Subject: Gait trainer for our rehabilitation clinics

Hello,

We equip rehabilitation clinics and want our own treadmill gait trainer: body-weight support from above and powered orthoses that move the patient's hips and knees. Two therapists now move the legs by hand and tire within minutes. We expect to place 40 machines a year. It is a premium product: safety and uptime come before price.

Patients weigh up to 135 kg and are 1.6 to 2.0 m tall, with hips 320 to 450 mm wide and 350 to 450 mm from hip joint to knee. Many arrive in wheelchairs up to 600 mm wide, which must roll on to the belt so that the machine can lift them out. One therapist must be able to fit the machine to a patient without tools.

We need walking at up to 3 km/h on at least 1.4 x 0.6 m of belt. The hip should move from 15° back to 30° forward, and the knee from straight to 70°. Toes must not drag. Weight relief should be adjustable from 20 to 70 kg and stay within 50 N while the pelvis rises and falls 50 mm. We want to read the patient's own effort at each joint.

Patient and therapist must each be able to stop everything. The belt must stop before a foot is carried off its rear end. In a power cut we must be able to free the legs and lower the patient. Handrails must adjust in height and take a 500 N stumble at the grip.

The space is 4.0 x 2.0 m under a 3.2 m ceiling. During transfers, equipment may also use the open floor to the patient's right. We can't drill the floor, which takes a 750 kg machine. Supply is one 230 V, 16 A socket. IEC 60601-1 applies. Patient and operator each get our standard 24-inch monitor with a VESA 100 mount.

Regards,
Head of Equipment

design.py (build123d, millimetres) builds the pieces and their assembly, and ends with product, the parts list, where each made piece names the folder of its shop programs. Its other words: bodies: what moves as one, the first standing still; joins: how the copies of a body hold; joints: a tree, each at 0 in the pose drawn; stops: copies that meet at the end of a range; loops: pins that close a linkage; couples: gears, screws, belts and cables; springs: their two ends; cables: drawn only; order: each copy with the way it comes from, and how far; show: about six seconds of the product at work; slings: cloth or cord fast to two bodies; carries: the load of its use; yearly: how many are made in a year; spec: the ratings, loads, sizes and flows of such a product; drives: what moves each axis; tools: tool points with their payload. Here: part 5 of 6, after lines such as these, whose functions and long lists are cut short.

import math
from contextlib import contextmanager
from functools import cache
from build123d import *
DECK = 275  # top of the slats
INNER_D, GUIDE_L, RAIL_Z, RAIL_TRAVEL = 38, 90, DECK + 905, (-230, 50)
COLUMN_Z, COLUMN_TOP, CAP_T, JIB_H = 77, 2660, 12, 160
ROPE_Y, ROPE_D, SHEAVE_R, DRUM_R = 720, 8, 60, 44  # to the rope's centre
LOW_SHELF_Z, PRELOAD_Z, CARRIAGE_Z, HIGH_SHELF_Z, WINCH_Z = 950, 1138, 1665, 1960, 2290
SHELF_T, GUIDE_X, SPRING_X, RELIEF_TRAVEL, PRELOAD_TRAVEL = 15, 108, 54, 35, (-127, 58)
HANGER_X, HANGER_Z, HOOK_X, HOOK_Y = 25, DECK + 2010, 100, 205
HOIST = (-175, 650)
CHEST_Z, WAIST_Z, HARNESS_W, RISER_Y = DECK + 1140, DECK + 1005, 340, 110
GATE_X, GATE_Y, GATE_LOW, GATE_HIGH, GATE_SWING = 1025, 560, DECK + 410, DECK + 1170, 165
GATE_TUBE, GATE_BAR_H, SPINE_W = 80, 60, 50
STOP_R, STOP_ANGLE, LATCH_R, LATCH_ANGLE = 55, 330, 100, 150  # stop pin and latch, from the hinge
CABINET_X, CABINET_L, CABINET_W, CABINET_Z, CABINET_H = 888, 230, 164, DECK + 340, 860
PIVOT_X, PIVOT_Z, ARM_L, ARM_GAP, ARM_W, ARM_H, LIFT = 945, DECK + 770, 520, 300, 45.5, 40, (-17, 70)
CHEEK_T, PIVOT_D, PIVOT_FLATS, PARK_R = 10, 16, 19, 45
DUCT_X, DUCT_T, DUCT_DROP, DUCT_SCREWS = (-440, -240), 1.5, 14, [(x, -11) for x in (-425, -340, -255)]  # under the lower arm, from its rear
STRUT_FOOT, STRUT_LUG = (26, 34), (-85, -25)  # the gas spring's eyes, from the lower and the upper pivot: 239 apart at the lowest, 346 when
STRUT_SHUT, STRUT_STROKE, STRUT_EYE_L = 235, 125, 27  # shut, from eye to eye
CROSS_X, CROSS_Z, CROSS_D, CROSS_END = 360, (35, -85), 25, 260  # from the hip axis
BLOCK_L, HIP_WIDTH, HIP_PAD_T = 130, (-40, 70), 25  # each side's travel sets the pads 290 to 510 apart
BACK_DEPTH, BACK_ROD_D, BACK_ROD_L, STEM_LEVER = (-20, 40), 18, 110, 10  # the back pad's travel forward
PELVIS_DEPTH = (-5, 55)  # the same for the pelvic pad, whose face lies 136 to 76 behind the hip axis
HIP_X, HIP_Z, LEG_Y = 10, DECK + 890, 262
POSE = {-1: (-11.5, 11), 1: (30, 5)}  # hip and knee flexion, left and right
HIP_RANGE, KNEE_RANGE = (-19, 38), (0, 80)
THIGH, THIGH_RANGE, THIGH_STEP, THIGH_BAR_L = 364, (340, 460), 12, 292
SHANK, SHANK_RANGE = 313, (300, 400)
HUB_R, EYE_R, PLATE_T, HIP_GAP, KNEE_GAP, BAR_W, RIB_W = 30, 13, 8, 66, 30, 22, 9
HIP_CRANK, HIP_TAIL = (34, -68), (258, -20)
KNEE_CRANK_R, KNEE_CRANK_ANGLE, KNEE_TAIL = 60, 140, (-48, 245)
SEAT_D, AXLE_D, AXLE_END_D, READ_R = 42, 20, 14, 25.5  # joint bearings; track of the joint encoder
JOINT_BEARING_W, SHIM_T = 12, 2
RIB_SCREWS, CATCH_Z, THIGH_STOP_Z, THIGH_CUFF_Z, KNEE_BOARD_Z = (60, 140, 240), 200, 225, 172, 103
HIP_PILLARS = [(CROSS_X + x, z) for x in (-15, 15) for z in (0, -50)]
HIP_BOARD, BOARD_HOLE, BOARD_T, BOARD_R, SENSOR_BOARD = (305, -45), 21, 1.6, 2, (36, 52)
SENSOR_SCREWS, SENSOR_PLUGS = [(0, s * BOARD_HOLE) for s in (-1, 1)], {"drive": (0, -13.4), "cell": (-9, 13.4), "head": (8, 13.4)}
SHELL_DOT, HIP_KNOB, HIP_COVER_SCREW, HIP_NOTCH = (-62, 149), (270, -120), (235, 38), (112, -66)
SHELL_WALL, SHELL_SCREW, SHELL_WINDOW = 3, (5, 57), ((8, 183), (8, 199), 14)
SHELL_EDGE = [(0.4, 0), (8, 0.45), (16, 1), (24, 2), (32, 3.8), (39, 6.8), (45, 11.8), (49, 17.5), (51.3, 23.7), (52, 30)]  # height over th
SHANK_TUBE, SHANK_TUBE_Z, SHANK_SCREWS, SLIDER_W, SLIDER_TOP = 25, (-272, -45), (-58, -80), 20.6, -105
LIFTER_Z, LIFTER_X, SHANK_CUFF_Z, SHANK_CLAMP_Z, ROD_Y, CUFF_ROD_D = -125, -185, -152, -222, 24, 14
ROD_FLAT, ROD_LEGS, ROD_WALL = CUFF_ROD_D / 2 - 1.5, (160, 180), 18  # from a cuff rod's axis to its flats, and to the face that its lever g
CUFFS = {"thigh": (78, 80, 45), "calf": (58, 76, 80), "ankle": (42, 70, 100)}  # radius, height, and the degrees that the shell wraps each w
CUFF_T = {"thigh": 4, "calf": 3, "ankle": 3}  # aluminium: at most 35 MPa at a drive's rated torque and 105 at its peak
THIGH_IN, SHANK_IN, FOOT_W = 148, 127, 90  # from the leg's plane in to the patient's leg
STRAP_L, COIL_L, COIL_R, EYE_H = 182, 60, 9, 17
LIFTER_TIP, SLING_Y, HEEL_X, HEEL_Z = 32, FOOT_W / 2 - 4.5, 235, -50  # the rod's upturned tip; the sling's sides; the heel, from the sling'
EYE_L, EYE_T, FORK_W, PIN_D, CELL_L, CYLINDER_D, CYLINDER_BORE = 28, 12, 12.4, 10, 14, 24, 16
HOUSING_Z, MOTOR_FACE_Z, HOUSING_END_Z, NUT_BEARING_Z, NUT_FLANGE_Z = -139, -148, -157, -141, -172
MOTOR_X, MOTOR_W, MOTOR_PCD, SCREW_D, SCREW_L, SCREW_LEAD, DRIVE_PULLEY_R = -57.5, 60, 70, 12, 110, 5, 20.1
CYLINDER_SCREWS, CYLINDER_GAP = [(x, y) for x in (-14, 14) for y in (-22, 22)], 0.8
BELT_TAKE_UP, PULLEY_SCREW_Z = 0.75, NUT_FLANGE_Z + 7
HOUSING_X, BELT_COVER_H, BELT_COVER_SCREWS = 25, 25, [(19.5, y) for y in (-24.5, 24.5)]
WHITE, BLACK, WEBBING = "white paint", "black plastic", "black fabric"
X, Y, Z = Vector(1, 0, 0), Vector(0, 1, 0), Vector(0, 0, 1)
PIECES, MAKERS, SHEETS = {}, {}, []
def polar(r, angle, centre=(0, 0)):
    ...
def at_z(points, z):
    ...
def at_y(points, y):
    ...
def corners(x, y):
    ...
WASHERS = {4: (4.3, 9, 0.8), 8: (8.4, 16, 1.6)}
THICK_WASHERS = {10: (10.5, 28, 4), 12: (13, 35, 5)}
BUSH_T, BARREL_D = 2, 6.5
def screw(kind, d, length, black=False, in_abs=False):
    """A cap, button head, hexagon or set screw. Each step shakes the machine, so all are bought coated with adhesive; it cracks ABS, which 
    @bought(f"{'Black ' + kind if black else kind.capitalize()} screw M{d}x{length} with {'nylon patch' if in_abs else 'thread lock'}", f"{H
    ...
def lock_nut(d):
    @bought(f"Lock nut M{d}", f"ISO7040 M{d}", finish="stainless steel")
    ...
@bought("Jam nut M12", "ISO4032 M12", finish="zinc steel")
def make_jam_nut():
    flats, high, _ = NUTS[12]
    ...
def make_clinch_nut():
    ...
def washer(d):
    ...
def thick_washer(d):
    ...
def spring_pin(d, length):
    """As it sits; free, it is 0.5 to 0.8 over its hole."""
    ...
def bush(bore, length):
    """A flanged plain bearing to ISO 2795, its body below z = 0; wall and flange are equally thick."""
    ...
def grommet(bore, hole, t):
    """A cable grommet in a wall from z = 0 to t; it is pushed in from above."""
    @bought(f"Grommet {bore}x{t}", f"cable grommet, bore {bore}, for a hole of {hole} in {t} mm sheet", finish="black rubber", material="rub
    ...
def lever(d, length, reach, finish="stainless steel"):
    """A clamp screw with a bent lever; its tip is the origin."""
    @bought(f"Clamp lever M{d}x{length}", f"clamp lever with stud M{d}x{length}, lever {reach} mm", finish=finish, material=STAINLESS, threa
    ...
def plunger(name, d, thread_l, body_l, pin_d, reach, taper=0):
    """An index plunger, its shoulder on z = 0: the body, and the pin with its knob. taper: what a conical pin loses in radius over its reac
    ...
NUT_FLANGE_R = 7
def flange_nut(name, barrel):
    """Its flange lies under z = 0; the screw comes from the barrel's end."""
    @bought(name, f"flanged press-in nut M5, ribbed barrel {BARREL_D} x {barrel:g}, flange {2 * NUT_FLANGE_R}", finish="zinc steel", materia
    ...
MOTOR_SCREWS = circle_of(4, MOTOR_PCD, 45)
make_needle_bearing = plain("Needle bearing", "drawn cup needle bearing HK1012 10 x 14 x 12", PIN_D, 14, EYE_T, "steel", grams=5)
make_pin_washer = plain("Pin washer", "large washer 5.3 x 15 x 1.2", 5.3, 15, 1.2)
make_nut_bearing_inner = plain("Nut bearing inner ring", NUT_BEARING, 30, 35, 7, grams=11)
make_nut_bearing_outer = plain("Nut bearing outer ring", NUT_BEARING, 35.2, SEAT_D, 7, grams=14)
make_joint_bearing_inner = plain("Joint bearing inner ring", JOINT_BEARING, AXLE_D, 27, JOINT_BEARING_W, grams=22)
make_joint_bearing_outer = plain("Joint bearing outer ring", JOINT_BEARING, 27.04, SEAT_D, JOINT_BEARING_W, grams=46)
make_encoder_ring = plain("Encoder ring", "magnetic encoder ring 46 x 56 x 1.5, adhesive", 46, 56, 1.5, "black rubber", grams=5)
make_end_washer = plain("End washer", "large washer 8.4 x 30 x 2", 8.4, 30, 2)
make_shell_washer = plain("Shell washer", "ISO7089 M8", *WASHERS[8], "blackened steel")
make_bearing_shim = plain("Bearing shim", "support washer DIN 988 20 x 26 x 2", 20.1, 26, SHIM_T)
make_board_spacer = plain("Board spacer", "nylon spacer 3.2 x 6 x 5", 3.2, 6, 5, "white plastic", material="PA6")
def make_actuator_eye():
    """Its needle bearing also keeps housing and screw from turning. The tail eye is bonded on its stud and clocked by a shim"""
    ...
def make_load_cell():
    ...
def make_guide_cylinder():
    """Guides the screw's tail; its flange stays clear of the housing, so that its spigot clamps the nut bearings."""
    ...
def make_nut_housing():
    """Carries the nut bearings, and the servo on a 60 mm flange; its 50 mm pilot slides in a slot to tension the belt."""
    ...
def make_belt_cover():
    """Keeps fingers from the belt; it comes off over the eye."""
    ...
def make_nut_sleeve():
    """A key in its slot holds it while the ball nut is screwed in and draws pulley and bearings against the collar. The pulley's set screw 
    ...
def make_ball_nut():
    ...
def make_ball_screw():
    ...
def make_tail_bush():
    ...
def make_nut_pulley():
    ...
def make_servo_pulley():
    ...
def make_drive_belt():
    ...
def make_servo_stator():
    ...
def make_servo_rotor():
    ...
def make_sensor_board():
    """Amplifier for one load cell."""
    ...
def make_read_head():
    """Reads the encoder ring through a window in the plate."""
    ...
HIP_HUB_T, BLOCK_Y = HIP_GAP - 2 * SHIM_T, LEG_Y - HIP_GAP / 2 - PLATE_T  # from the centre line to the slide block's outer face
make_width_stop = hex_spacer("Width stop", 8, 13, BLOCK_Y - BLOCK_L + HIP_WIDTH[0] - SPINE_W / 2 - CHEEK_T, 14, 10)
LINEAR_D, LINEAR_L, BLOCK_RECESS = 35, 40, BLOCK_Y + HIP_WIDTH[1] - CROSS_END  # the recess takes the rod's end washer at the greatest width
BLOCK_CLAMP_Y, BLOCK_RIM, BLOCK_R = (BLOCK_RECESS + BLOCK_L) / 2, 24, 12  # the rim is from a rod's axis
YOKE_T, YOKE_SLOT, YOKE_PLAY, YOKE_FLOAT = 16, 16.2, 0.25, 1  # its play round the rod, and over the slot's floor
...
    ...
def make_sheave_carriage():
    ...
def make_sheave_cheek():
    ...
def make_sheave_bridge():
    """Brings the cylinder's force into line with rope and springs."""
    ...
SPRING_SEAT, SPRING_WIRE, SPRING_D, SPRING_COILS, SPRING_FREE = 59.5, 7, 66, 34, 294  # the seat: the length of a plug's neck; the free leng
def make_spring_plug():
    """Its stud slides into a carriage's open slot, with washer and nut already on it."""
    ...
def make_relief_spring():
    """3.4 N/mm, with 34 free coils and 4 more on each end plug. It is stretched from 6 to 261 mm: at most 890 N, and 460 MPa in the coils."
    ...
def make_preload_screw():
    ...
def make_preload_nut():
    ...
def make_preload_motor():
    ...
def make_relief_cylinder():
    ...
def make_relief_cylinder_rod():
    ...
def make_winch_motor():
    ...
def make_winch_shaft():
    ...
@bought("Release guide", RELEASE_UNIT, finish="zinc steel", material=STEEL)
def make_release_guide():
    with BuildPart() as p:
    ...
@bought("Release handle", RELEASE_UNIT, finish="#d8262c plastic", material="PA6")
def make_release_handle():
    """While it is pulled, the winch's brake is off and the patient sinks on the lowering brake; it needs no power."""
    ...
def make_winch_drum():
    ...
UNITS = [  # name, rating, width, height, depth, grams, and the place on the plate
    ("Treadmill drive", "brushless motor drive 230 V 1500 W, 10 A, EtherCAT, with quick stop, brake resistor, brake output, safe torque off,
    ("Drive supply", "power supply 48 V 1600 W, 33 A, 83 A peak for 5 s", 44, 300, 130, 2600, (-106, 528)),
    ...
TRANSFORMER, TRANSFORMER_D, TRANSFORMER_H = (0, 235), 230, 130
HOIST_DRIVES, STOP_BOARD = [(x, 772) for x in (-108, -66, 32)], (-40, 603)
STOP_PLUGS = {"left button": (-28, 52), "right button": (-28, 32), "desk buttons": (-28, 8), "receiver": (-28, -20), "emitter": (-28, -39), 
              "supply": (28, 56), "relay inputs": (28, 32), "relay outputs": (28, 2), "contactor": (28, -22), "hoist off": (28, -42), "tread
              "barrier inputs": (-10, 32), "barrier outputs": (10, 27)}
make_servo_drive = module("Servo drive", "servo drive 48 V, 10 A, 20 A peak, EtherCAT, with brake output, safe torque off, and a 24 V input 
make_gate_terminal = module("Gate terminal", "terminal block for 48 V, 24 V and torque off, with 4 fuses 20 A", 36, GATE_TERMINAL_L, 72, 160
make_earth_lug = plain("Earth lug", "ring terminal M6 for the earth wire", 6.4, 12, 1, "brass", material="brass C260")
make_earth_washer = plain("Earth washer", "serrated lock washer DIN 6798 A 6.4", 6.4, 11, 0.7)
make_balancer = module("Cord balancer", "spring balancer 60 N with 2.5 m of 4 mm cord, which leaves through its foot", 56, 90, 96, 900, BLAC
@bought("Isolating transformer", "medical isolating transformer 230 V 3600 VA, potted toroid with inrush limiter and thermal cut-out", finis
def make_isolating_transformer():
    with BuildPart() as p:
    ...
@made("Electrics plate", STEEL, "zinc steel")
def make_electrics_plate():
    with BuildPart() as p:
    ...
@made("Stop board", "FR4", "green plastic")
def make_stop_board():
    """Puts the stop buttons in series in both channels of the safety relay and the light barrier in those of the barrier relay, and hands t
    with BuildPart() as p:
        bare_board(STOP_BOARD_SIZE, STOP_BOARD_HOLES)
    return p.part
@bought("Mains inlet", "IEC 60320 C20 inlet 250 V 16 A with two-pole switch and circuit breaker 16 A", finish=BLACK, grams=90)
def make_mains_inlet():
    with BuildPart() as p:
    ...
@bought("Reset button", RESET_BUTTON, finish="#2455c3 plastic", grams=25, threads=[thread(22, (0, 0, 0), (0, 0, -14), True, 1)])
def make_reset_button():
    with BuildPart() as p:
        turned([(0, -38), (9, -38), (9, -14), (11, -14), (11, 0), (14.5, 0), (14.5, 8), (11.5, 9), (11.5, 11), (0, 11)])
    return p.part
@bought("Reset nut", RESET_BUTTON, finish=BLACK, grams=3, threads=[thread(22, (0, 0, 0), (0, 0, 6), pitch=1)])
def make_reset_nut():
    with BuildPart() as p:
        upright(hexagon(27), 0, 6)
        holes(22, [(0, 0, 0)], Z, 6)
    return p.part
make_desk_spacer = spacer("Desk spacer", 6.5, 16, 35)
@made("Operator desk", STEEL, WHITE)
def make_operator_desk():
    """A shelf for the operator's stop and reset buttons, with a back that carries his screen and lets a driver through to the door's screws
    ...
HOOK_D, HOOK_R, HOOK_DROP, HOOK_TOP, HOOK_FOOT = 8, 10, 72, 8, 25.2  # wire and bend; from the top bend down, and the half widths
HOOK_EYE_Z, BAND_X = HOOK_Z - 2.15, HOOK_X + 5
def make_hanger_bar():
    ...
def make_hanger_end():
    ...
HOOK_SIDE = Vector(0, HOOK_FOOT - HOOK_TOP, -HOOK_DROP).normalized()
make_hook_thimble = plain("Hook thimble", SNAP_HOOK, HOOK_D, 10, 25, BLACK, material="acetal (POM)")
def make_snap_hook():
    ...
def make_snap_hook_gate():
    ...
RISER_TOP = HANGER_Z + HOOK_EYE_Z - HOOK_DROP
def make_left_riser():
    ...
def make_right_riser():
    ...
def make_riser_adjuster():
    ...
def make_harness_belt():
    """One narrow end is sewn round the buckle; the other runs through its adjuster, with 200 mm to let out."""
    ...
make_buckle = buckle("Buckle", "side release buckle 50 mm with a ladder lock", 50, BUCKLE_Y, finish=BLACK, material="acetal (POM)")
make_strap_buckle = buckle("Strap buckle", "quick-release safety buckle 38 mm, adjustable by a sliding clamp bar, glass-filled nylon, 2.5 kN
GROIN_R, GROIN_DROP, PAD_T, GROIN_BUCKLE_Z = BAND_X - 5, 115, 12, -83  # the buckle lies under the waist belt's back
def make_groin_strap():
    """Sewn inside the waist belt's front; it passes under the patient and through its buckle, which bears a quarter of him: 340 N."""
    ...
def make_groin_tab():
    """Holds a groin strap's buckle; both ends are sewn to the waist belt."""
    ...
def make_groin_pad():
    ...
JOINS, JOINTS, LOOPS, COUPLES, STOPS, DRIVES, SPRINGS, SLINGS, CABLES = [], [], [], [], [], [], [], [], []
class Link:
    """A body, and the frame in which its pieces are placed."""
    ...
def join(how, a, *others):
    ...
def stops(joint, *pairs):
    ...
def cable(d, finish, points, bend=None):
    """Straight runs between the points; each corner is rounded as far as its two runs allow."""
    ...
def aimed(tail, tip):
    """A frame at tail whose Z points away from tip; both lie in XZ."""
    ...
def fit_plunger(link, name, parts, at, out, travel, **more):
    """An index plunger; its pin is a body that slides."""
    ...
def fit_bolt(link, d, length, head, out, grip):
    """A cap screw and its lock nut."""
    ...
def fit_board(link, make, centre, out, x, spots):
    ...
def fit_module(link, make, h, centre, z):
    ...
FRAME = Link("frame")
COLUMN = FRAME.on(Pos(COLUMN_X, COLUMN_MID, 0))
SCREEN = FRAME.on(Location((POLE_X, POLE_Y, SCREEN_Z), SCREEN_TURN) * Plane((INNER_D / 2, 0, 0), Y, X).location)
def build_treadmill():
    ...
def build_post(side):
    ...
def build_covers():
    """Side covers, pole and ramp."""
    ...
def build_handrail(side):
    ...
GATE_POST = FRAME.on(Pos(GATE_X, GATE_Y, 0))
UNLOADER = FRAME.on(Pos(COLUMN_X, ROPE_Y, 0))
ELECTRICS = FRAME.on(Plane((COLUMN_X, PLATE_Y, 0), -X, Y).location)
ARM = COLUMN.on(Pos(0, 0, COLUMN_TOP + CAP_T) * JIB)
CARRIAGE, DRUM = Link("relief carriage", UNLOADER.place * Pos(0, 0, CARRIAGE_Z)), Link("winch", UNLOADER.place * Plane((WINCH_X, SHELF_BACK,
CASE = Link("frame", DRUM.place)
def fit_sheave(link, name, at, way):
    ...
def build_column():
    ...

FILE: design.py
def build_unloader():
    preload, screw_link = Link("preload carriage", UNLOADER.place * Pos(0, 0, PRELOAD_Z)), Link("preload screw", UNLOADER.place * Pos(0, 0, LOW_SHELF_Z))
    low, high = UNLOADER.on(Pos(0, 0, LOW_SHELF_Z)), UNLOADER.on(Pos(0, 0, HIGH_SHELF_Z))
    rods = [(s * GUIDE_X, 0) for s in (-1, 1)]
    low.put(make_lower_shelf)
    low.each(make_guide_rod, at_z(rods, SHELF_T))
    low.screws("cap", 8, 30, at_z(rods, 0), -Z)
    with preload.group("preload carriage", Z, 900):
        join("press", preload.put(make_preload_carriage), *preload.each(bush(16, 25), at_z(rods, 0), -Z))
    motor, lead_screw, nut = low.step([low.add(make_preload_motor), screw_link.add(make_preload_screw), preload.add(make_preload_nut, (0, 0, 0), -Z)], -Z, 420)
    low.screws("cap", 6, 25, at_z(FOUR_60, SHELF_T))
    preload.screws("cap", 5, 16, [(0, s * 18, -6) for s in (-1, 1)], -Z)

    def fit_collars(z):
        """They take springs and patient off the cylinder at each end of its stroke."""
        collars = UNLOADER.each(make_stop_collar, at_z(rods, CARRIAGE_Z + z), travel=360)
        UNLOADER.screws("cap", 4, 12, [(x + 12, 4, CARRIAGE_Z + z + COLLAR_H / 2) for x, _ in rods], Y)
        for k, collar_ in enumerate(collars):
            join("clamp", collar_, f"Guide rod-{k + 1}")
        return collars
    under = fit_collars(-RELIEF_TRAVEL - BUSH_T - COLLAR_H)[0]
    with CARRIAGE.group("sheave carriage", Z, 320):
        plate = CARRIAGE.put(make_sheave_carriage)
        bushes = CARRIAGE.each(bush(16, 16), at_z(rods, 0), -Z)
        join("press", plate, *bushes)
        CARRIAGE.each(make_sheave_cheek, [(0, s * 19, SHELF_T) for s in (-1, 1)])
        CARRIAGE.screws("cap", 6, 25, at_z(FORK_SCREWS, 0), -Z)
        fit_sheave(CARRIAGE, "moving sheave", (0, 0, SHELF_T + FORK_H / 2), Z)
        fit_bolt(CARRIAGE, 12, 70, (0, 25, SHELF_T + FORK_H / 2), Y, 50)
        CARRIAGE.put(make_sheave_bridge, (0, 0, SHELF_T + FORK_H))
        CARRIAGE.screws("cap", 6, 25, at_z(FORK_SCREWS, 2 * SHELF_T + FORK_H))
    over = CARRIAGE_Z + SHELF_T + RELIEF_TRAVEL
    buffers = UNLOADER.each(make_stop_buffer, at_z(rods, over), travel=360)
    for buffer, collar_ in zip(buffers, fit_collars(SHELF_T + RELIEF_TRAVEL + BUFFER_H)):
        join("glue", collar_, buffer)
    UNLOADER.each(make_stop_tube, at_z(rods, over + BUFFER_H + COLLAR_H), travel=260)
    high.put(make_upper_shelf)
    high.screws("cap", 8, 30, at_z(rods, SHELF_T))
    pusher = high.step([high.add(make_relief_cylinder, (0, 0, SHELF_T)), Link(CARRIAGE.body, high.place).add(make_relief_cylinder_rod, (0, 0, SHELF_T))], Z, 160)
    high.screws("cap", 6, 25, at_z(FOUR_60, 0), -Z)
    for s in (-1, 1):
        foot, head = (s * SPRING_X, 0, SHELF_T + SPRING_SEAT), (s * SPRING_X, 0, -SPRING_SEAT)
        with UNLOADER.group(f"relief spring {1 if s < 0 else 2}", Y, 100):
            coil = preload.put(make_relief_spring, foot)
            for part, z, out in ((preload, SHELF_T, Z), (CARRIAGE, 0, -Z)):
                part.put(make_spring_plug, (s * SPRING_X, 0, z), out, way=-out, travel=40)
                for make, height in ((thick_washer(10), 0), (lock_nut(10), THICK_WASHERS[10][2])):
                    part.put(make, (s * SPRING_X, 0, SHELF_T - z - out.Z * height), -out)
        SPRINGS.append({"copy": coil, "from": [preload.body, preload.point(foot)], "to": [CARRIAGE.body, CARRIAGE.point(head)]})
    with UNLOADER.group("unloader plate", -Y, 60):
        UNLOADER.put(make_unloader_plate, (0, SHELF_BACK - 6, 0))
        winch = CASE.step([CASE.add(make_winch_motor), DRUM.add(make_winch_shaft)])
        CASE.screws("button", 8, 16, at_z(FOUR_WINCH, -6), -Z)
        drum = DRUM.put(make_winch_drum, (0, 0, 68), travel=120)
        join("press", drum, DRUM.put(spring_pin(8, 40), (-20, 0, 157), X))
    UNLOADER.screws("button", 8, 16, [(x, SHELF_BACK - 6, z + SHELF_T / 2) for x in SHELF_SCREWS for z in (LOW_SHELF_Z, HIGH_SHELF_Z)], -Y)
    CASE.joint("winch", "hinge", DRUM, (0, 0, 0), Z, [round(-math.degrees(paid / DRUM_R)) for paid in HOIST[::-1]])
    stops(UNLOADER.joint("relief", "slide", CARRIAGE, (0, 0, CARRIAGE_Z), Z, (-RELIEF_TRAVEL, RELIEF_TRAVEL)), (bushes[0], under), (plate, buffers[0]))
    stops(UNLOADER.joint("preload", "slide", preload, (0, 0, PRELOAD_Z), Z, PRELOAD_TRAVEL), (nut, lead_screw), (nut, lead_screw))
    low.joint("preload screw", "hinge", screw_link, (0, 0, 0), Z)
    COUPLES.append({"follows": "preload screw", "drive": "preload", "ratio": -90, "between": [lead_screw, nut], "unit": True})
    COUPLES.append({"follows": "hoist", "drive": "winch", "ratio": round(-math.radians(DRUM_R), 4), "drum": drum})
    DRIVES.append({"joint": "winch", "by": winch, "rated": 80, "peak": 120, "speed": 52, "brake": True})
    DRIVES.append({"joint": "relief", "by": pusher, "rated": 600, "peak": 1500, "speed": 250, "brake": True})
    DRIVES.append({"joint": "preload", "by": [motor, lead_screw], "rated": 2000, "peak": 3000, "speed": 10, "brake": True})


# ---------------------------------------------------------------- gate and parallelogram
GATE, SPINE = Link("gate", GATE_POST.place), Link("gate", Pos(GATE_X, 0, 0))
PIVOTS = Link("gate", Pos(PIVOT_X, 0, PIVOT_Z))
LOWER_ARM, UPPER_ARM = Link("lower arm", PIVOTS.place), Link("upper arm", PIVOTS.place * Pos(0, 0, ARM_GAP))
CARRIER = Link("carrier", Pos(FRONT_PIVOT_X, 0, PIVOT_Z))
DRIVE_PLATE = SPINE.on(Plane((0, -SPINE_W / 2 - DRIVE_PILLAR_L - DRIVE_PLATE_T, 0), -X, Y).location)
TUCKED = {"winch": round(-math.degrees(HOIST[0] / DRUM_R))} | {
    f"{hand} {joint}": value for hand, side in (("left", -1), ("right", 1))
    for joint, value in (("knee", 60), ("hip", HIP_RANGE[0] - POSE[side][0]), ("thigh catch", 7), ("thigh length", THIGH_RANGE[1] - THIGH))}
# With the latch pulled the legs have no power and hang plumb; parked, they pass the lowered handrails at every length and width
HANGING = TUCKED | {f"{hand} {joint}": value for hand, side in (("left", -1), ("right", 1)) for joint, value in (("knee", 2 - POSE[side][1]), ("hip", -2 - POSE[side][0]))}


def fit_arm(link, make, way):
    with link.group(link.body, way, 150):
        arm = link.put(make)
        for s in (-1, 1):
            join("press", arm, *link.each(bush(PIVOT_D, 16), [(x, s * ARM_W / 2, 0) for x in (0, -ARM_L)], s * Y))
    fit_pivot(PIVOTS, link.place.position.Z - PIVOT_Z)
    return arm


def fit_rest(seat, name, travel, long_way):
    """A pad whose stem slides on a rod along the seat's Z; gives its body, its stem and its clamp lever."""
    stem = seat.on(Pos(0, 0, -travel[0]), name)
    with stem.group(name, Z, BACK_ROD_L):
        sleeve = stem.put(make_back_stem)
        rest = stem.put(make_back_plate, (0, 0, BACK_STEM_L), x=long_way)
        stem.screws("button", 8, 16, [(0, 0, BACK_STEM_L + BACK_T)])
        join("glue", rest, stem.put(make_back_pad, (0, 0, BACK_STEM_L + BACK_T), x=long_way))
    return stem, sleeve, stem.put(lever(8, 22, 60, BLACK), (BACK_FLAT, 0, STEM_LEVER), X, Z)

def build_gate():
    bars_z = (GATE_LOW + GATE_BAR_H / 2, GATE_HIGH - GATE_BAR_H / 2 - 20)
    with GATE.group("gate", X, 200):
        stile = GATE.put(make_gate_stile, (0, 0, GATE_LOW))
        bars = SPINE.each(make_gate_bar, [(0, SPINE_W / 2, z) for z in bars_z], Y, -X, -Y)
        spine = SPINE.put(make_gate_spine, (0, 0, SPINE_Z[0]), way=-Y)
        for bar, z, up in zip(bars, bars_z, (1, -1)):
            gussets = [SPINE.put(make_gate_gusset, (0, y, z + up * GATE_BAR_H / 2), way * up * X, way * Y, X) for y, way in ((SPINE_W / 2, 1), (SPINE_W / 2 + BAR_L, -1))]
            join("weld", bar, stile, spine, *gussets)
        cheeks = [PIVOTS.put(make_gate_cheek, (0, s * (SPINE_W + CHEEK_T) / 2 - CHEEK_T / 2, 0), way=s * Y) for s in (-1, 1)]
        join("weld", spine, *cheeks, SPINE.put(make_cabinet_lid, (0, 0, SPINE_Z[0] - 3), way=-Z), SPINE.put(make_cabinet_lid, (0, 0, SPINE_Z[1])))
        discs = [GATE.put(make_hinge_disc, (0, 0, GATE_LOW - END_T), way=-Z), GATE.put(make_latch_disc, (0, 0, GATE_HIGH))]
        join("weld", stile, *discs)
        for end, z, out in zip(discs, (GATE_LOW - END_T, GATE_HIGH + END_T), (-Z, Z)):
            join("press", end, GATE.put(bush(20, 16), (0, 0, z), out))
        join("press", discs[1], socket := GATE.put(make_latch_bush, (*polar(LATCH_R, LATCH_ANGLE), GATE_HIGH)))
    for k in range(GATE_SHIMS):
        GATE_POST.put(make_gate_shim, (0, 0, LUG_Z[0] + LUG_T + k * GATE_SHIM_T), way=X, travel=100)
    for z, out in ((LUG_Z[0], -Z), (LUG_Z[1] + LUG_T, Z)):
        GATE_POST.put(make_hinge_pin, (0, 0, z), out, X if out == Z else -X)
        GATE_POST.screws("cap", 6, 20, at_z(HINGE_SCREWS, z + 6 * out.Z), out)
    stop = GATE_POST.put(spring_pin(16, 36), (*polar(STOP_R, STOP_ANGLE), LUG_Z[0]), way=-Z)
    join("press", "Hinge lug-1", stop)
    latch = fit_plunger(GATE_POST, "gate latch", plunger("Gate latch", 20, LUG_T, 30, LATCH_PIN_D, LATCH_STROKE, LATCH_TAPER), (*polar(LATCH_R, LATCH_ANGLE), LUG_Z[1] + LUG_T), Z, (0, LATCH_STROKE))
    after = HANGING | {"lift": LIFT[1], "gate latch": LATCH_STROKE, "left handrail": RAIL_TRAVEL[0], "right handrail": RAIL_TRAVEL[0]}
    stops(GATE_POST.joint("gate", "hinge", GATE, (0, 0, GATE_LOW), Z, (0, GATE_SWING), holds_by=[latch, socket], after=after), (stop, discs[0]), (stop, discs[0]))
    DRIVE_PLATE.each(make_drive_pillar, at_z(DRIVE_PLATE_SCREWS, DRIVE_PLATE_T + DRIVE_PILLAR_L), -Z)
    with DRIVE_PLATE.group("leg drives", -Z, 120):
        DRIVE_PLATE.put(make_drive_plate)
        for centre in LEG_DRIVES:
            fit_module(DRIVE_PLATE, make_servo_drive, 110, centre, DRIVE_PLATE_T)
        fit_module(DRIVE_PLATE.on(Location((*GATE_TERMINAL, 0), 90)), make_gate_terminal, GATE_TERMINAL_L, (0, 0), DRIVE_PLATE_T)
    DRIVE_PLATE.screws("cap", 4, 12, at_z(DRIVE_PLATE_SCREWS, 0), -Z)

    side = SPINE_W / 2 + CHEEK_T
    arms = [fit_arm(LOWER_ARM, make_lower_arm, -X)]
    foot, head = STRUT_FOOT, (STRUT_LUG[0], ARM_GAP + STRUT_LUG[1])
    tube, length = PIVOTS.on(aimed(foot, (2 * foot[0] - head[0], 2 * foot[1] - head[1])), "gas spring tube"), math.dist(foot, head)
    rod = tube.on(Pos(0, 0, length), "gas spring rod")
    strut = PIVOTS.step([tube.add(make_gas_spring_tube), rod.add(make_gas_spring_rod)], -X, 100)
    PIVOTS.each(make_strut_spacer, at_y([foot], FORK_W / 2) + at_y([foot], -SPINE_W / 2), Y, way=-X, travel=90)
    fit_bolt(PIVOTS, 10, 90, at_y([foot], -side)[0], -Y, 2 * side)
    arms.append(fit_arm(UPPER_ARM, make_upper_arm, [Z * 30, -X * 150]))
    LOWER_ARM.put(make_cable_duct, way=-Z, travel=40)
    for s in (-1, 1):
        LOWER_ARM.screws("button", 4, 8, at_y(DUCT_SCREWS, s * (ARM_W / 2 + DUCT_T + 0.05)), s * Y)
    pins = PIVOTS.each(spring_pin(12, 70), at_y(LIFT_STOPS, -side), Y, travel=80)
    for cheek in cheeks:
        join("press", cheek, *pins)
    fit_bolt(UPPER_ARM, 10, 60, at_y([STRUT_LUG], ARM_W / 2)[0], Y, ARM_W)

    with CARRIER.group("carrier", -X, 100):
        post = CARRIER.put(make_back_post)
        for s in (-1, 1):
            CARRIER.put(make_carrier_cheek, (0, s * (side - CHEEK_T / 2) - CHEEK_T / 2, 0), way=s * Y)
            CARRIER.screws("button", 8, 25, at_y(POST_SCREWS, s * side), s * Y)
        CARRIER.each(make_cross_rod, at_y(CROSS_RODS, 0), Y, travel=CROSS_END + 60)
        CARRIER.screws("set", 8, 10, [(x - CROSS_D / 2 - 9.98, 0, z) for x, z in CROSS_RODS], -X)
        seat = CARRIER.on(Plane((CROSS_RODS[0][0] + 2, 0, BACK_Z), Z, -X).location)
        collar_ = seat.put(make_stem_collar)
        slide = seat.put(make_back_rod, (0, 0, 12))
        seat.put(make_back_pad_knob, (0, 0, -22), -Z, Vector(1, 1, 0).normalized())
        rests = [("back depth", seat.on(Pos(0, 0, 12)), slide, collar_, BACK_DEPTH, *fit_rest(seat.on(Pos(0, 0, 12)), "back rest", BACK_DEPTH, X))]
        seat = CARRIER.on(Plane((CROSS_RODS[0][0] - 24, 0, HIP_Z - PIVOT_Z), Z, -X).location)
        slide = seat.put(make_back_rod)
        seat.screws("cap", 10, 65, [(0, 0, -48)], -Z)
        rests.append(("pelvis depth", seat, slide, post, PELVIS_DEPTH, *fit_rest(seat, "pelvic rest", PELVIS_DEPTH, Y)))
    for name, seat, slide, shoulder, travel, stem, sleeve, clamp in rests:
        stops(seat.joint(name, "slide", stem, (0, 0, 0), Z, travel, holds_by=[clamp, slide], after=TUCKED | {"lift": LIFT[1]}), (sleeve, shoulder), (clamp, slide))
    for z in (0, ARM_GAP):
        fit_pivot(CARRIER, z)
    fit_plunger(CARRIER, "parking pin", plunger("Parking pin", 16, CHEEK_T, 24, 8, 9), at_y([PARK], -side)[0], -Y, (-9, 0), after=TUCKED | {"lift": LIFT[1]})
    for s, make, way in ((1, make_far_cabinet_side, [-X * 240, Y * 220]), (-1, make_near_cabinet_side, -Y)):
        SPINE.each(make_cabinet_pillar, [(PILLAR_X, s * SPINE_W / 2, z) for z in PILLAR_Z], s * Y)
        with SPINE.group(make.name.lower(), way, 240):
            sheet = SPINE.put(make, (0, 0, CABINET_Z))
            join("press", sheet, SPINE.put(make_clinch_nut, (CABINET_X + 2 - GATE_X, s * HATCH_SCREW, CABINET_Z + HATCH_H / 2), X, travel=20))
            if s > 0:
                join("snap", sheet, SPINE.put(grommet(25, 28, 2), (-62, CABINET_W / 2 - 2, CABINET_Z + 60), Y, travel=20))
        SPINE.screws("button", 4, 8, [(PILLAR_X, s * CABINET_W / 2, z) for z in PILLAR_Z], s * Y)
    hatch = Link(GATE.body, Plane((CABINET_X, 0, CABINET_Z + HATCH_H / 2), -Y, -X).location)
    hatch.put(make_plug_cover)
    hatch.each(screw("button", 4, 10), [(s * HATCH_SCREW, 0, 5) for s in (-1, 1)], travel=50)
    lift = PIVOTS.joint("lift", "hinge", LOWER_ARM, (0, 0, 0), Y, LIFT, holds_by=strut, after=TUCKED)  # it floats on the gas spring, and follows the pelvis
    stops(lift, (arms[0], pins[0]), (arms[1], pins[1]))
    LOWER_ARM.joint("carrier pivot", "hinge", CARRIER, (-ARM_L, 0, 0), Y)
    PIVOTS.joint("upper arm pivot", "hinge", UPPER_ARM, (0, 0, ARM_GAP), Y)
    UPPER_ARM.loop(CARRIER, (-ARM_L, 0, 0))
    PIVOTS.joint("gas spring eye", "hinge", tube, at_y([foot], 0)[0], Y)
    tube.joint("gas spring", "slide", rod, (0, 0, 0), Z, (STRUT_SHUT - length, STRUT_SHUT + STRUT_STROKE - length))
    rod.loop(UPPER_ARM, (0, 0, 0))


def fit_pivot(link, z):
    side = SPINE_W / 2 + CHEEK_T
    link.put(make_pivot_pin, (0, -side, z), -Y, travel=100)
    link.screws("cap", 5, 8, [(KEEPER_X, -side, z)], -Y)
    link.put(thick_washer(12), (0, PIVOT_GRIP - side, z), Y)
    link.put(lock_nut(12), (0, PIVOT_GRIP - side + THICK_WASHERS[12][2], z), Y)


# ---------------------------------------------------------------- legs
LEGS = {}


def fit_bearings(link, fixed, hub, thick, axle_):
    """Two angular contact bearings back to back in a hub, and the encoder ring on its face. The plates press the inner rings together through the shims."""
    rings = []
    for s in (-1, 1):
        seat = (0, s * (thick / 2 - JOINT_BEARING_W), 0)
        unit = link.step([link.add(make_joint_bearing_outer, seat, s * Y), fixed.add(make_joint_bearing_inner, seat, s * Y)], s * Y, 30)
        join("press", hub, unit[0])
        rings.append(unit[1])
    join("glue", hub, link.put(make_encoder_ring, (0, -thick / 2, 0), -Y))
    join("press", fixed.put(axle_, z=Y, travel=80), *rings)
    for s in (-1, 1):
        fixed.put(make_bearing_shim, (0, s * thick / 2, 0), s * Y)


def fit_actuator(name, upper, lower, tail, crank, way):
    """From a tail pin on the upper link to a crank pin on the lower; the servo turns the nut, and the screw slides."""
    pin = (upper.place.inverse() * lower.place * Pos(crank[0], 0, crank[1])).position
    case, length = upper.on(aimed(tail, (pin.X, pin.Z)), f"{name} actuator"), math.dist(tail, (pin.X, pin.Z))
    nut, rod, rotor = Link(f"{name} nut", case.place), case.on(Pos(0, 0, -length), f"{name} screw"), case.on(Pos(MOTOR_X, 0, 0), f"{name} rotor")
    with case.group(f"{name} actuator", way, 150):
        case.put(make_nut_housing)
        with case.group(f"{name} nut sleeve", Z, 50):
            sleeve = nut.put(make_nut_sleeve)
            for k in (1, 2):
                z = NUT_BEARING_Z - 7 * k
                join("press", sleeve, nut.step([nut.add(make_nut_bearing_inner, (0, 0, z)), case.add(make_nut_bearing_outer, (0, 0, z))], -Z)[0])
        big = nut.put(make_nut_pulley, (0, 0, NUT_FLANGE_Z), way=-Z)
        with case.group(f"{name} ball screw", -Z, 150):
            unit = nut.step([nut.add(make_ball_nut, (0, 0, NUT_FLANGE_Z)), rod.add(make_ball_screw, (0, 0, EYE_L))])
            rod.put(make_tail_bush, (0, 0, EYE_L + SCREW_L))
        nut.screws("set", 4, 4, [(18.15, 0, PULLEY_SCREW_Z)], X)
        case.put(make_guide_cylinder, travel=110)
        case.screws("cap", 4, 16, at_z(CYLINDER_SCREWS, HOUSING_Z + 8))
        case.put(make_load_cell, (0, 0, -EYE_L))
        for end, out in ((case, Z), (rod, -Z)):
            join("press", end.put(make_actuator_eye, z=out), end.put(make_needle_bearing, (0, -EYE_T / 2, 0), Y, travel=20))
        servo = case.step([case.add(make_servo_stator, (MOTOR_X, 0, MOTOR_FACE_Z)), rotor.add(make_servo_rotor, (0, 0, MOTOR_FACE_Z))])
        flange = case.on(Pos(MOTOR_X, 0, MOTOR_FACE_Z + 7))
        flange.each(washer(4), at_z(MOTOR_SCREWS, 0), travel=80)
        flange.screws("cap", 4, 16, at_z(MOTOR_SCREWS, WASHERS[4][2]))
        small = rotor.put(make_servo_pulley, (0, 0, NUT_FLANGE_Z), way=-Z)
        rotor.screws("set", 4, 6, [(0, 11, NUT_FLANGE_Z - 3.5)], Y)
        belt = case.put(make_drive_belt, (0, 0, NUT_FLANGE_Z), in_place="wound")
        case.put(make_belt_cover, way=-Z, travel=140)
        case.screws("cap", 3, 30, at_z(BELT_COVER_SCREWS, HOUSING_END_Z - BELT_COVER_H), -Z)
    upper.joint(f"{name} tail", "hinge", case, (tail[0], 0, tail[1]), Y)
    case.joint(f"{name} stroke", "slide", rod, (0, 0, -length), -Z, (205 - length, 285 - length))
    case.joint(f"{name} nut", "hinge", nut, (0, 0, NUT_BEARING_Z), Z)
    case.joint(f"{name} rotor", "hinge", rotor, (MOTOR_X, 0, MOTOR_FACE_Z), Z)
    rod.loop(lower, (0, 0, 0))
    COUPLES.append({"follows": f"{name} nut", "drive": f"{name} stroke", "ratio": 360 / SCREW_LEAD, "between": unit, "unit": True})
    COUPLES.append({"follows": f"{name} rotor", "drive": f"{name} nut", "between": [small, big], "belt": belt})
    return case, servo


def fit_pin(link, make, at, length):
    link.put(make, (at[0], -length / 2, at[1]), Y, travel=length + 5)
    for s in (-1, 1):
        link.put(make_pin_washer, at_y([at], s * length / 2)[0], s * Y, travel=10)
        link.screws("button", 5, 8, at_y([at], s * (length / 2 + 1.2)), s * Y)


def fit_tail(link, make, tail, gap):
    """Spacers each side of the tail eye."""
    link.each(make, [(tail[0], FORK_W / 2, tail[1]), (tail[0], -gap / 2, tail[1])], Y, way=Z, travel=90)


def fit_cuff_rod(link, size, side, y, z, x=0):
    """The rod runs back from its clamp and then in, behind the patient's leg."""
    link.put(make_cuff_rod, (x + CUFFS[size][0] + 22, y, z), -side * Z, X, X, 200)

def fit_cuff(link, size, side, z, inward, x=0):
    r, wall = CUFFS[size][0], CUFF_T[size]
    shell, pad, strap, plate, loop, tape = (MAKERS[f"{size.capitalize()} cuff {layer}"] for layer in ("shell", "pad", "strap", "plate", "loop", "tape"))
    centre = link.on(Plane((x, -side * inward, z), X, -side * Z).location)
    nut, out, _ = plate_seat(size, math.sqrt((r - wall) ** 2 - NUT_FLANGE_R ** 2))
    with centre.group(f"{link.body} {size} cuff", Y, 150):
        back = centre.put(shell)
        join("glue", back, centre.put(tape, travel=100))
        join("press", back, centre.put(flange_nut("Cuff nut", 3), nut, out, Z, -out, 20))
        join("sew", centre.put(strap, travel=100), centre.put(loop, travel=100))
        centre.put(plate, way=out)
        centre.each(screw("button", 5, 10, in_abs=True), [plate_seat(size, r + 5)[0]], out, Z)
        centre.put(make_cuff_holder, (r + 22, 0, 0), way=X)
        centre.screws("button", 5, 10, [(r - wall, 0, s * 19) for s in (-1, 1)], -X)
        join("glue", back, centre.put(pad, in_place="wound"))
    centre.put(make_rod_lever, (r + 22 + ROD_FLAT, 0, 0), X, Vector(0, 1, side).normalized())


def fit_hip_cover(hip, make, side, travel):
    with hip.group(make.name.lower(), side * Y, travel):
        cover = hip.put(make)
        join("glue", cover, *hip.each(make_cover_boss, at_y([HIP_KNOB, HIP_COVER_SCREW], side * (HIP_GAP / 2 + PLATE_T)), side * Y, way=-side * Y, travel=60))
    return cover


def build_leg(side):
    hand, (hip_angle, knee_angle) = "left" if side < 0 else "right", POSE[side]
    hip = Link(f"{hand} hip frame", Pos(HIP_X, side * LEG_Y, HIP_Z))
    thigh = hip.on(Rot(0, hip_angle, 0), f"{hand} thigh")
    sleeve = thigh.on(Pos(0, 0, -THIGH), f"{hand} lower thigh")
    shank = sleeve.on(Rot(0, -knee_angle, 0), f"{hand} shank")
    slider, out = Link(f"{hand} shank slider", shank.place), side * Y
    face, hip_face = KNEE_GAP / 2 + PLATE_T, HIP_GAP / 2 + PLATE_T

    with hip.group(f"{hand} hip", out, 200):
        with hip.group(f"{hand} thigh link"):
            link = thigh.put(make_thigh_link)
            fit_bearings(thigh, hip, link, HIP_HUB_T, make_hip_axle)
        hip_case, servo = fit_actuator(f"{hand} hip", hip, thigh, HIP_TAIL, HIP_CRANK, X)
        fit_pin(thigh, make_hip_crank_pin, HIP_CRANK, KNEE_GAP)
        # The least torque with the leg ahead of the hip; behind it the lever shortens, to 42 and 124 N m at full extension
        DRIVES.append({"joint": f"{hand} hip", "by": servo, "rated": 48, "peak": 142, "speed": 200, "brake": False})
        with hip.group(f"{hand} near hip plate", -Y, 60):
            near = hip.put(make_hip_plate, (0, -hip_face, 0))
            hip_board = fit_board(hip, make_sensor_board, (HIP_BOARD[0], -HIP_GAP / 2, HIP_BOARD[1]), Y, X, SENSOR_SCREWS)
            fit_read_head(hip, hip_face)
        fit_tail(hip, make_hip_tail_spacer, HIP_TAIL, HIP_GAP)
        hip.each(make_hip_pillar, at_y(HIP_PILLARS, -HIP_GAP / 2), Y)
        far = hip.put(make_hip_plate, (0, HIP_GAP / 2, 0), way=Y)
        hip_stop = hip.put(spring_pin(HIP_STOP_D, HIP_STOP_L), at_y([HIP_STOP], -HIP_STOP_L / 2)[0], Y, travel=90)
        join("press", hip_stop, near, far)
        for s in (-1, 1):
            hip.put(make_end_washer, (0, s * hip_face, 0), s * Y)
            hip.screws("button", 8, 12, [(0, s * (hip_face + 2), 0)], s * Y)
        fit_pin(hip, make_hip_tail_pin, HIP_TAIL, 2 * hip_face)
        middle = sum(CROSS_Z) / 2
        slide = hip.on(Location((CROSS_X, -side * hip_face, middle), 90 + 90 * side))
        with slide.group(f"{hand} slide block", Y, 60):
            block_ = slide.put(make_slide_block, way=Y)
            bushings = slide.each(make_linear_bushing, [(0, BLOCK_RECESS, z - middle) for z in CROSS_Z], Y, way=-Y, travel=BLOCK_RECESS + LINEAR_L + 5)
            bushings += slide.each(make_linear_bushing, [(0, BLOCK_L - LINEAR_L, z - middle) for z in CROSS_Z], Y, travel=LINEAR_L + 5)
            join("press", block_, *bushings)
            slide.put(make_clamp_yoke, (0, BLOCK_CLAMP_Y, CROSS_Z[0] - middle + YOKE_PLAY), travel=60)
        inner_stop = slide.put(make_width_stop, (0, BLOCK_L, -middle), Y, travel=20)
        hip.screws("hexagon", 8, 100, at_y(HIP_PILLARS, side * hip_face), out)
        liner = fit_hip_cover(hip, make_left_hip_liner if side < 0 else make_right_hip_liner, -side, 160)
        hip.screws("button", 8, 20, at_y([HIP_KNOB], -side * SHELL_EDGE[-1][0]), -out, in_abs=True)
        join("glue", liner, hip.put(make_hip_pad, (0, -side * (SHELL_EDGE[-1][0] + HIP_PAD_T / 2 - 0.3), 0), way=-out))
    ends = [(x, side * CROSS_END, z) for x, z in CROSS_RODS]
    caps = CARRIER.each(make_end_washer, ends, out, travel=140)
    CARRIER.each(screw("button", 8, 16), [(x, y + 2 * side, z) for x, y, z in ends], out, travel=140)
    clamp = slide.put(lever(8, 22, 60, BLACK), (0, BLOCK_CLAMP_Y, CROSS_Z[0] - middle + CROSS_D / 2 - 0.02), Z, X * side)
    width = CARRIER.joint(f"{hand} hip width", "slide", hip, ends[0], out, HIP_WIDTH, holds_by=[clamp, "Cross rod-1"])
    stops(width, (inner_stop, f"Carrier cheek-{1 if side < 0 else 2}"), (bushings[0], caps[0]))
    cover = fit_hip_cover(hip, make_left_hip_cover if side < 0 else make_right_hip_cover, side, 70)
    hip.put(make_cover_knob, at_y([HIP_KNOB], side * SHELL_EDGE[-1][0])[0], out)
    hip.screws("button", 8, 20, at_y([HIP_COVER_SCREW], side * SHELL_EDGE[-1][0]), out, in_abs=True)
    join("glue", cover, hip.on(Location((HIP_NOTCH[0], side * 48, HIP_NOTCH[1]), (0, -20.14, 0))).put(make_notch_guard, way=out))
    stops(hip.joint(f"{hand} hip", "hinge", thigh, (0, 0, 0), Y, [a - hip_angle for a in HIP_RANGE]), None, (link, hip_stop))

    with sleeve.group(f"{hand} lower leg", -Z, 230):
        with sleeve.group(f"{hand} shank head"):
            head = shank.put(make_shank_head)
            fit_bearings(shank, sleeve, head, HEAD_T, make_knee_axle)
        knee_case, servo = fit_actuator(f"{hand} knee", sleeve, shank, KNEE_TAIL, KNEE_CRANK, Z)
        fit_pin(shank, make_knee_crank_pin, KNEE_CRANK, HEAD_T)
        DRIVES.append({"joint": f"{hand} knee", "by": servo, "rated": 31, "peak": 92, "speed": 350, "brake": False})  # at the ends of the range; 41 and 122 N m between
        for s in (-1, 1):
            sleeve.put(make_thigh_plate, (0, s * (face - PLATE_T / 2) - PLATE_T / 2, 0), way=s * Y)
            if s < 0:
                rib = sleeve.put(make_front_rib, (-RIB_X, 0, 0), way=Y)
                sleeve.put(make_rear_rib, (RIB_X, 0, 0), way=Y)
            sleeve.screws("button", 5, 16, [(w * RIB_X, s * face, z) for w in (-1, 1) for z in RIB_SCREWS], s * Y)
        fit_tail(sleeve, make_knee_tail_spacer, KNEE_TAIL, KNEE_GAP)
        fit_pin(sleeve, make_knee_tail_pin, KNEE_TAIL, 2 * face)
        fit_read_head(sleeve, face)
        knee_board = fit_board(sleeve, make_sensor_board, (0, face, KNEE_BOARD_Z), Y, X, SENSOR_SCREWS)
        foot = sleeve.on(Plane((0, -side * (face + 10), THIGH_CUFF_Z), X, side * Z).location)
        foot.put(make_thigh_cuff_clamp, way=-Y)
        foot.screws("button", 5, 35, at_y(THIGH_CLAMP_SCREWS, -10), -Y)
        fit_cuff_rod(sleeve, "thigh", side, -side * (face + 10), THIGH_CUFF_Z, 8)
        outer = shank.on(Rot(0, 0, 90 - 90 * side))
        with shank.group(f"{hand} shank tube", -Z, 60):
            shank.put(make_shank_tube)
            shank.put(make_lifter_bracket, (0, 0, LIFTER_Z), way=-Z, travel=200)
            shank.put(lever(6, 14, 45), (SHANK_TUBE / 2, 0, LIFTER_Z), X, -Z)
            outer.put(make_cuff_collar, (0, 0, SHANK_CUFF_Z), way=-Z, travel=150)
            shank.put(lever(6, 14, 45), (-SHANK_TUBE / 2, 0, SHANK_CUFF_Z), -X, -Z)
            outer.put(make_length_collar, (0, 0, SHANK_CLAMP_Z), way=-Z, travel=80)
            bar = Link(slider.body, outer.place).put(make_shank_slider, way=-Z, travel=200)
            stop = outer.screws("button", 6, 14, [(0, -21, SHANK_CLAMP_Z)], -Y)[0]
            clamp = outer.put(lever(6, 14, 45), (0, SLIDER_W / 2, SHANK_CLAMP_Z), Y, X * side)
        for s in (-1, 1):
            shank.screws("button", 6, 12, [(0, s * SHANK_TUBE / 2, z) for z in SHANK_SCREWS], s * Y)
    stops(shank.joint(f"{hand} shank length", "slide", slider, (0, 0, -SHANK), -Z, [v - SHANK for v in SHANK_RANGE], holds_by=[clamp, bar]), (stop, bar), (stop, bar))
    stops(sleeve.joint(f"{hand} knee", "hinge", shank, (0, 0, 0), -Y, [a - knee_angle for a in KNEE_RANGE]), (head, rib), None)
    stop = sleeve.screws("button", 6, 12, [(0, side * face, THIGH_STOP_Z)], out)[0]
    catch = fit_plunger(sleeve, f"{hand} thigh catch", plunger("Thigh catch", 12, RIB_W, 24, 6, 6), (BAR_W / 2 + RIB_W, 0, CATCH_Z), X, (0, 7))
    after = {f"{hand} thigh catch": 7, f"{hand} knee": 75 - knee_angle}
    stops(thigh.joint(f"{hand} thigh length", "slide", sleeve, (0, 0, -THIGH), -Z, [v - THIGH for v in THIGH_RANGE], holds_by=[catch, link], after=after), (stop, link), (stop, link))
    for s, shell in ((-1, make_left_thigh_shell), (1, make_right_thigh_shell)):
        sleeve.put(make_end_washer, (0, s * face, 0), s * Y)
        sleeve.put(shell, way=s * Y)
        sleeve.put(make_knee_sleeve, (0, s * (face + 2), 0), s * Y)
        sleeve.each(make_shell_washer, at_y([(0, 0), SHELL_DOT], s * (SHELL_SEAT - WASHERS[8][2])), s * Y)
        sleeve.screws("button", 8, 35, at_y([(0, 0), SHELL_DOT], s * SHELL_SEAT), s * Y, black=True)
        sleeve.screws("button", 4, 30, at_y([SHELL_SCREW], s * SHELL_SEAT), s * Y)

    fit_cuff(sleeve, "thigh", side, THIGH_CUFF_Z, THIGH_IN, 8)
    foot.put(make_rod_lever, (THIGH_LEVER_X, ROD_FLAT, 0), Y, Vector(1, 0, -side).normalized())
    for part, size, z in ((shank, "calf", SHANK_CUFF_Z), (slider, "ankle", 12 - SHANK)):
        fit_cuff_rod(part, size, side, side * ROD_Y, z)
        fit_cuff(part, size, side, z, SHANK_IN)
        part.put(make_rod_lever, (0, side * (ROD_Y + ROD_FLAT), z), out, Vector(1, 0, -1).normalized())
    lifter = shank.on(Pos(LIFTER_X, 0, LIFTER_Z))
    rod = lifter.put(make_lifter_rod, z=-out, x=Z, travel=30)
    lifter.put(lever(6, 14, 45), (-CUFF_ROD_D / 2, 0, 0), -X, -Z)
    sides = [-side * SHANK_IN + s * FOOT_W / 2 for s in (-1, 1)]
    low, thimbles = -STRAP_L - COIL_L - 2 * EYE_H, []
    for y in sides:
        spring, thimble = lifter.step([lifter.add(make_lifter_spring, (0, y, -STRAP_L - EYE_H)), lifter.add(make_spring_thimble, (-13, y, low), X)], -X)
        join("tie", strap := lifter.put(make_lifter_strap, (0, y, 0), in_place="threaded"), rod, spring)
        join("sew", strap, lifter.on(Location((0, y, -STRAP_L), (0, STRAP_TAPER, 0))).put(make_lifter_tape, (4, 0, 0), X, Z))
        thimbles.append(thimble)
    toes = lifter.on(Pos(0, -side * SHANK_IN, low))
    join("sew", sling := toes.put(make_foot_sling, in_place="threaded"), *thimbles)
    join("sew", sling, toes.put(make_instep_strap, way=-X), toes.put(make_lifter_tape, (-20, side * (SLING_Y + 1), HEEL_Z), out, X))
    join("sew", sling, toes.put(make_heel_strap, (0, 0, HEEL_Z), side * Z, X, -Z))
    LEGS[side] = hip, hip_case, hip_board, sleeve, knee_case, knee_board


def fit_read_head(link, face):
    link.put(make_read_head, (READ_R, -face, 0), -Y, X)
    link.screws("cap", 3, 10, [(READ_R, -face - 4, s * 11) for s in (-1, 1)], -Y)


def fit_pelvic_belt():
    hips = {side: LEGS[side][0] for side in (-1, 1)}
    centre = hips[-1].on(Pos(0, LEG_Y, 0))
    clasp = centre.put(make_strap_buckle, (*PELVIC_BUCKLE, PELVIC_Z), Y, Z, Z)
    join("sew", clasp, centre.put(make_pelvic_tab, in_place="threaded"))
    join("clamp", clasp, belt := centre.put(make_pelvic_belt, in_place="threaded"))
    for side, hip in hips.items():
        hip.put(make_end_washer, at_y([HIP_COVER_SCREW], -side * (SHELL_EDGE[-1][0] + 2))[0], -side * Y, travel=20)
        hip.screws("button", 8, 25, at_y([HIP_COVER_SCREW], -side * (SHELL_EDGE[-1][0] + 4)), -side * Y, in_abs=True)
    SLINGS.append([belt, *(hip.body for hip in hips.values())])


# ---------------------------------------------------------------- hanger and harness
HANGER = Link("hanger", Pos(HANGER_X, 0, HANGER_Z))


def build_harness():
    body = Link(HANGER.body, Pos(HANGER_X, 0, 0))
    with HANGER.group("hanger", -X, 150):
        bar = HANGER.put(make_hanger_bar)
        ends = [HANGER.put(make_hanger_end, (0, s * HOOK_Y, 0), way=s * Y) for s in (-1, 1)]
        join("weld", bar, *ends)
        risers = []
        for end, s in zip(ends, (-1, 1)):
            for w in (-1, 1):
                eye = Vector(w * HOOK_X, s * HOOK_Y, HOOK_EYE_Z)
                hook, thimble = HANGER.step([HANGER.add(make_snap_hook, eye), HANGER.add(make_hook_thimble, eye - Vector(0, 12.5, HOOK_DROP), Y)],
                                            turn={"at": HANGER.point(eye - Z * HOOK_R), "axis": HANGER.way(X), "angle": round(HOOK_SIDE.get_angle(Y))}, path=[HANGER.way(-Y * 20), HANGER.way(-Z * 40)])
                HANGER.put(make_snap_hook_gate, eye, way=X)
                risers.append(body.put(make_right_riser if s * w > 0 else make_left_riser, (w * HOOK_X, s * HOOK_Y, RISER_TOP), Z, w * X, in_place="threaded"))
                join("linked", hook, end)
                join("sew", thimble, risers[-1])
        belts = []
        for z in (CHEST_Z, WAIST_Z):
            clasp = body.put(make_buckle, (-BAND_X - 3, 0, z), -X, Z)
            belts.append(body.put(make_harness_belt, (0, 0, z), in_place="threaded"))
            join("sew", belts[-1], clasp)
        waist = belts[1]
        for belt, z in zip(belts, (CHEST_Z - 10, WAIST_Z + 22)):
            for strap, (s, w) in zip(risers, corners(1, 1)):
                adjuster = body.put(make_riser_adjuster, (w * BAND_X, s * RISER_Y, z), w * X, Y, -Z, z - WAIST_Z + 158)
                join("sew", belt, adjuster)
                join("clamp", adjuster, strap)
        for s in (-1, 1):
            groin = body.on(Location((0, s * 78, WAIST_Z), (-s * 13, 0, 0)))
            clasp = groin.put(make_strap_buckle, (BAND_X, 0, GROIN_BUCKLE_Z), X, Y)
            join("sew", groin.put(make_groin_tab, in_place="threaded"), waist, clasp)
            strap = groin.put(make_groin_strap, in_place="threaded")
            join("sew", strap, waist)
            join("clamp", clasp, strap)
            join("glue", strap, groin.put(make_groin_pad, way=-Z))
    FRAME.joint("hoist", "cord", HANGER, (HANGER_X, 0, COLUMN_TOP + CAP_T), -Z, HOIST)


build_treadmill()
build_post(-1)
build_post(1)
build_covers()
build_column()
build_gate()
build_leg(-1)
build_leg(1)
build_handrail(-1)
build_handrail(1)
build_harness()
fit_pelvic_belt()


# ================================================================ ropes and cables
GREY, DARK, EARTH, LOOSE = "light grey plastic", "black rubber", "#7ab51d plastic", 1000
TERMINALS = {name: (*centre, ELECTRICS_T + deep) for name, _, _, _, deep, _, centre in UNITS}
TERMINALS["Isolating transformer"] = (TRANSFORMER[0], TRANSFORMER[1] + 70, ELECTRICS_T + TRANSFORMER_H)
TERMINALS |= {name: (STOP_BOARD[0] + x, STOP_BOARD[1] + y, ELECTRICS_T + 17) for name, (x, y) in STOP_PLUGS.items()}
TERMINALS |= {name: (*centre, ELECTRICS_T + 72) for name, centre in zip(("Winch drive", "Relief drive", "Preload drive"), HOIST_DRIVES)}
WIRING_PLANE = 182  # in front of the deepest unit
DRIVE_FRONT = DRIVE_PLATE_T + 72


def terminal(name, offset):
    """The last leg of a cable, from the wiring plane to a unit's terminal strip."""
    x, y, z = TERMINALS[name]
    return ELECTRICS.via((x, y + offset, WIRING_PLANE), (x, y + offset, z))


def plate_earth(angle):
    x, y = polar(8, angle, PLATE_EARTH)
    return ELECTRICS.via((x, y, WIRING_PLANE), (x, y, ELECTRICS_T + 2))


def rope_turn(centre, angles):
    return at_y([polar(SHEAVE_R * 1.08, a, centre) for a in angles], 0)


def lay_ropes():
    axle = JIB_T + JIB_SHEAVE_Z
    cable(ROPE_D, "white fabric", UNLOADER.via((-SHEAVE_R, 0, WINCH_Z), (-SHEAVE_R, 0, HIGH_SHELF_Z)) + CARRIAGE.via(*rope_turn((0, SHELF_T + FORK_H / 2), (202.5, 247.5, 292.5, 337.5)))
          + UNLOADER.via((SHEAVE_R, 0, HIGH_SHELF_Z)) + ARM.via(*rope_turn((SHEAVE_R, axle), (157.5, 112.5)), *rope_turn((JIB_L - SHEAVE_R, axle), (67.5, 22.5)), (JIB_L, 0, 30), (JIB_L, 0, 0))
          + HANGER.via((0, 0, 112), (0, 0, 100), (24, 0, 36), (-24, 0, 36), (-8, 0, 100)), SHEAVE_R)
    cable(ROPE_D, "white fabric", DRUM.via((0, 45, 156), *[(*polar(DRUM_R * 1.08, 67.5 - 45 * k), 136 - 1.1 * k) for k in range(35)]), DRUM_R)
    cable(4, "black fabric", ARM.via((*CORD, JIB_T), (*CORD, -12)) + CARRIER.via((CROSS_RODS[0][0] + 13, 0, DECK + 1375 - PIVOT_Z)))


COLUMN_LEADS = [  # diameter, and each end's unit and place on its strip
    (7, "Isolating transformer", 5, "Terminal block", -45), (7, "Terminal block", -30, "Treadmill drive", 55), (7, "Terminal block", -15, "Drive supply", -120), (6, "Terminal block", 0, "Control supply", -40),
    (10, "Drive supply", 120, "Fuse block", -14), (7, "Drive supply", 100, "Brake chopper", 0), (7, "Fuse block", 0, "Winch drive", -28), (7, "Fuse block", 7, "Relief drive", -28), (7, "Fuse block", 14, "Preload drive", -28),
    (4, "Control supply", 10, "supply", 0), (4, "Control supply", 45, "Controller", -50), (4, "Control supply", 30, "Winch drive", -15), (4, "Control supply", -10, "Treadmill drive", 0),
    (6, "barrier inputs", 0, "Barrier relay", 25), (5, "barrier outputs", 0, "Barrier relay", -25),
    (6, "relay inputs", 0, "Safety relay", 25), (5, "relay outputs", 0, "Safety relay", -25), (4, "contactor", 0, "Terminal block", 40), (4, "status", 0, "Controller", -8),
    (4, "hoist off", 0, "Winch drive", -42), (4, "treadmill off", 0, "Treadmill drive", 15), (5, "Controller", -20, "Treadmill drive", 35), (5, "Treadmill drive", 25, "Winch drive", 14),
    (6, "Winch drive", 0, "Relief drive", -5), (6, "Relief drive", 8, "Preload drive", 0),  # EtherCAT, 24 V and torque off, from drive to drive
]
HOSE_LEADS = [(12, "Fuse block", -7, -3.5, 0), (5, "Control supply", 20, 5, 4), (5, "Preload drive", 14, 6.5, -1), (4, "legs off", 0, 4, -5.5)]  # 48 V, 24 V, EtherCAT, torque off; their places in the hose
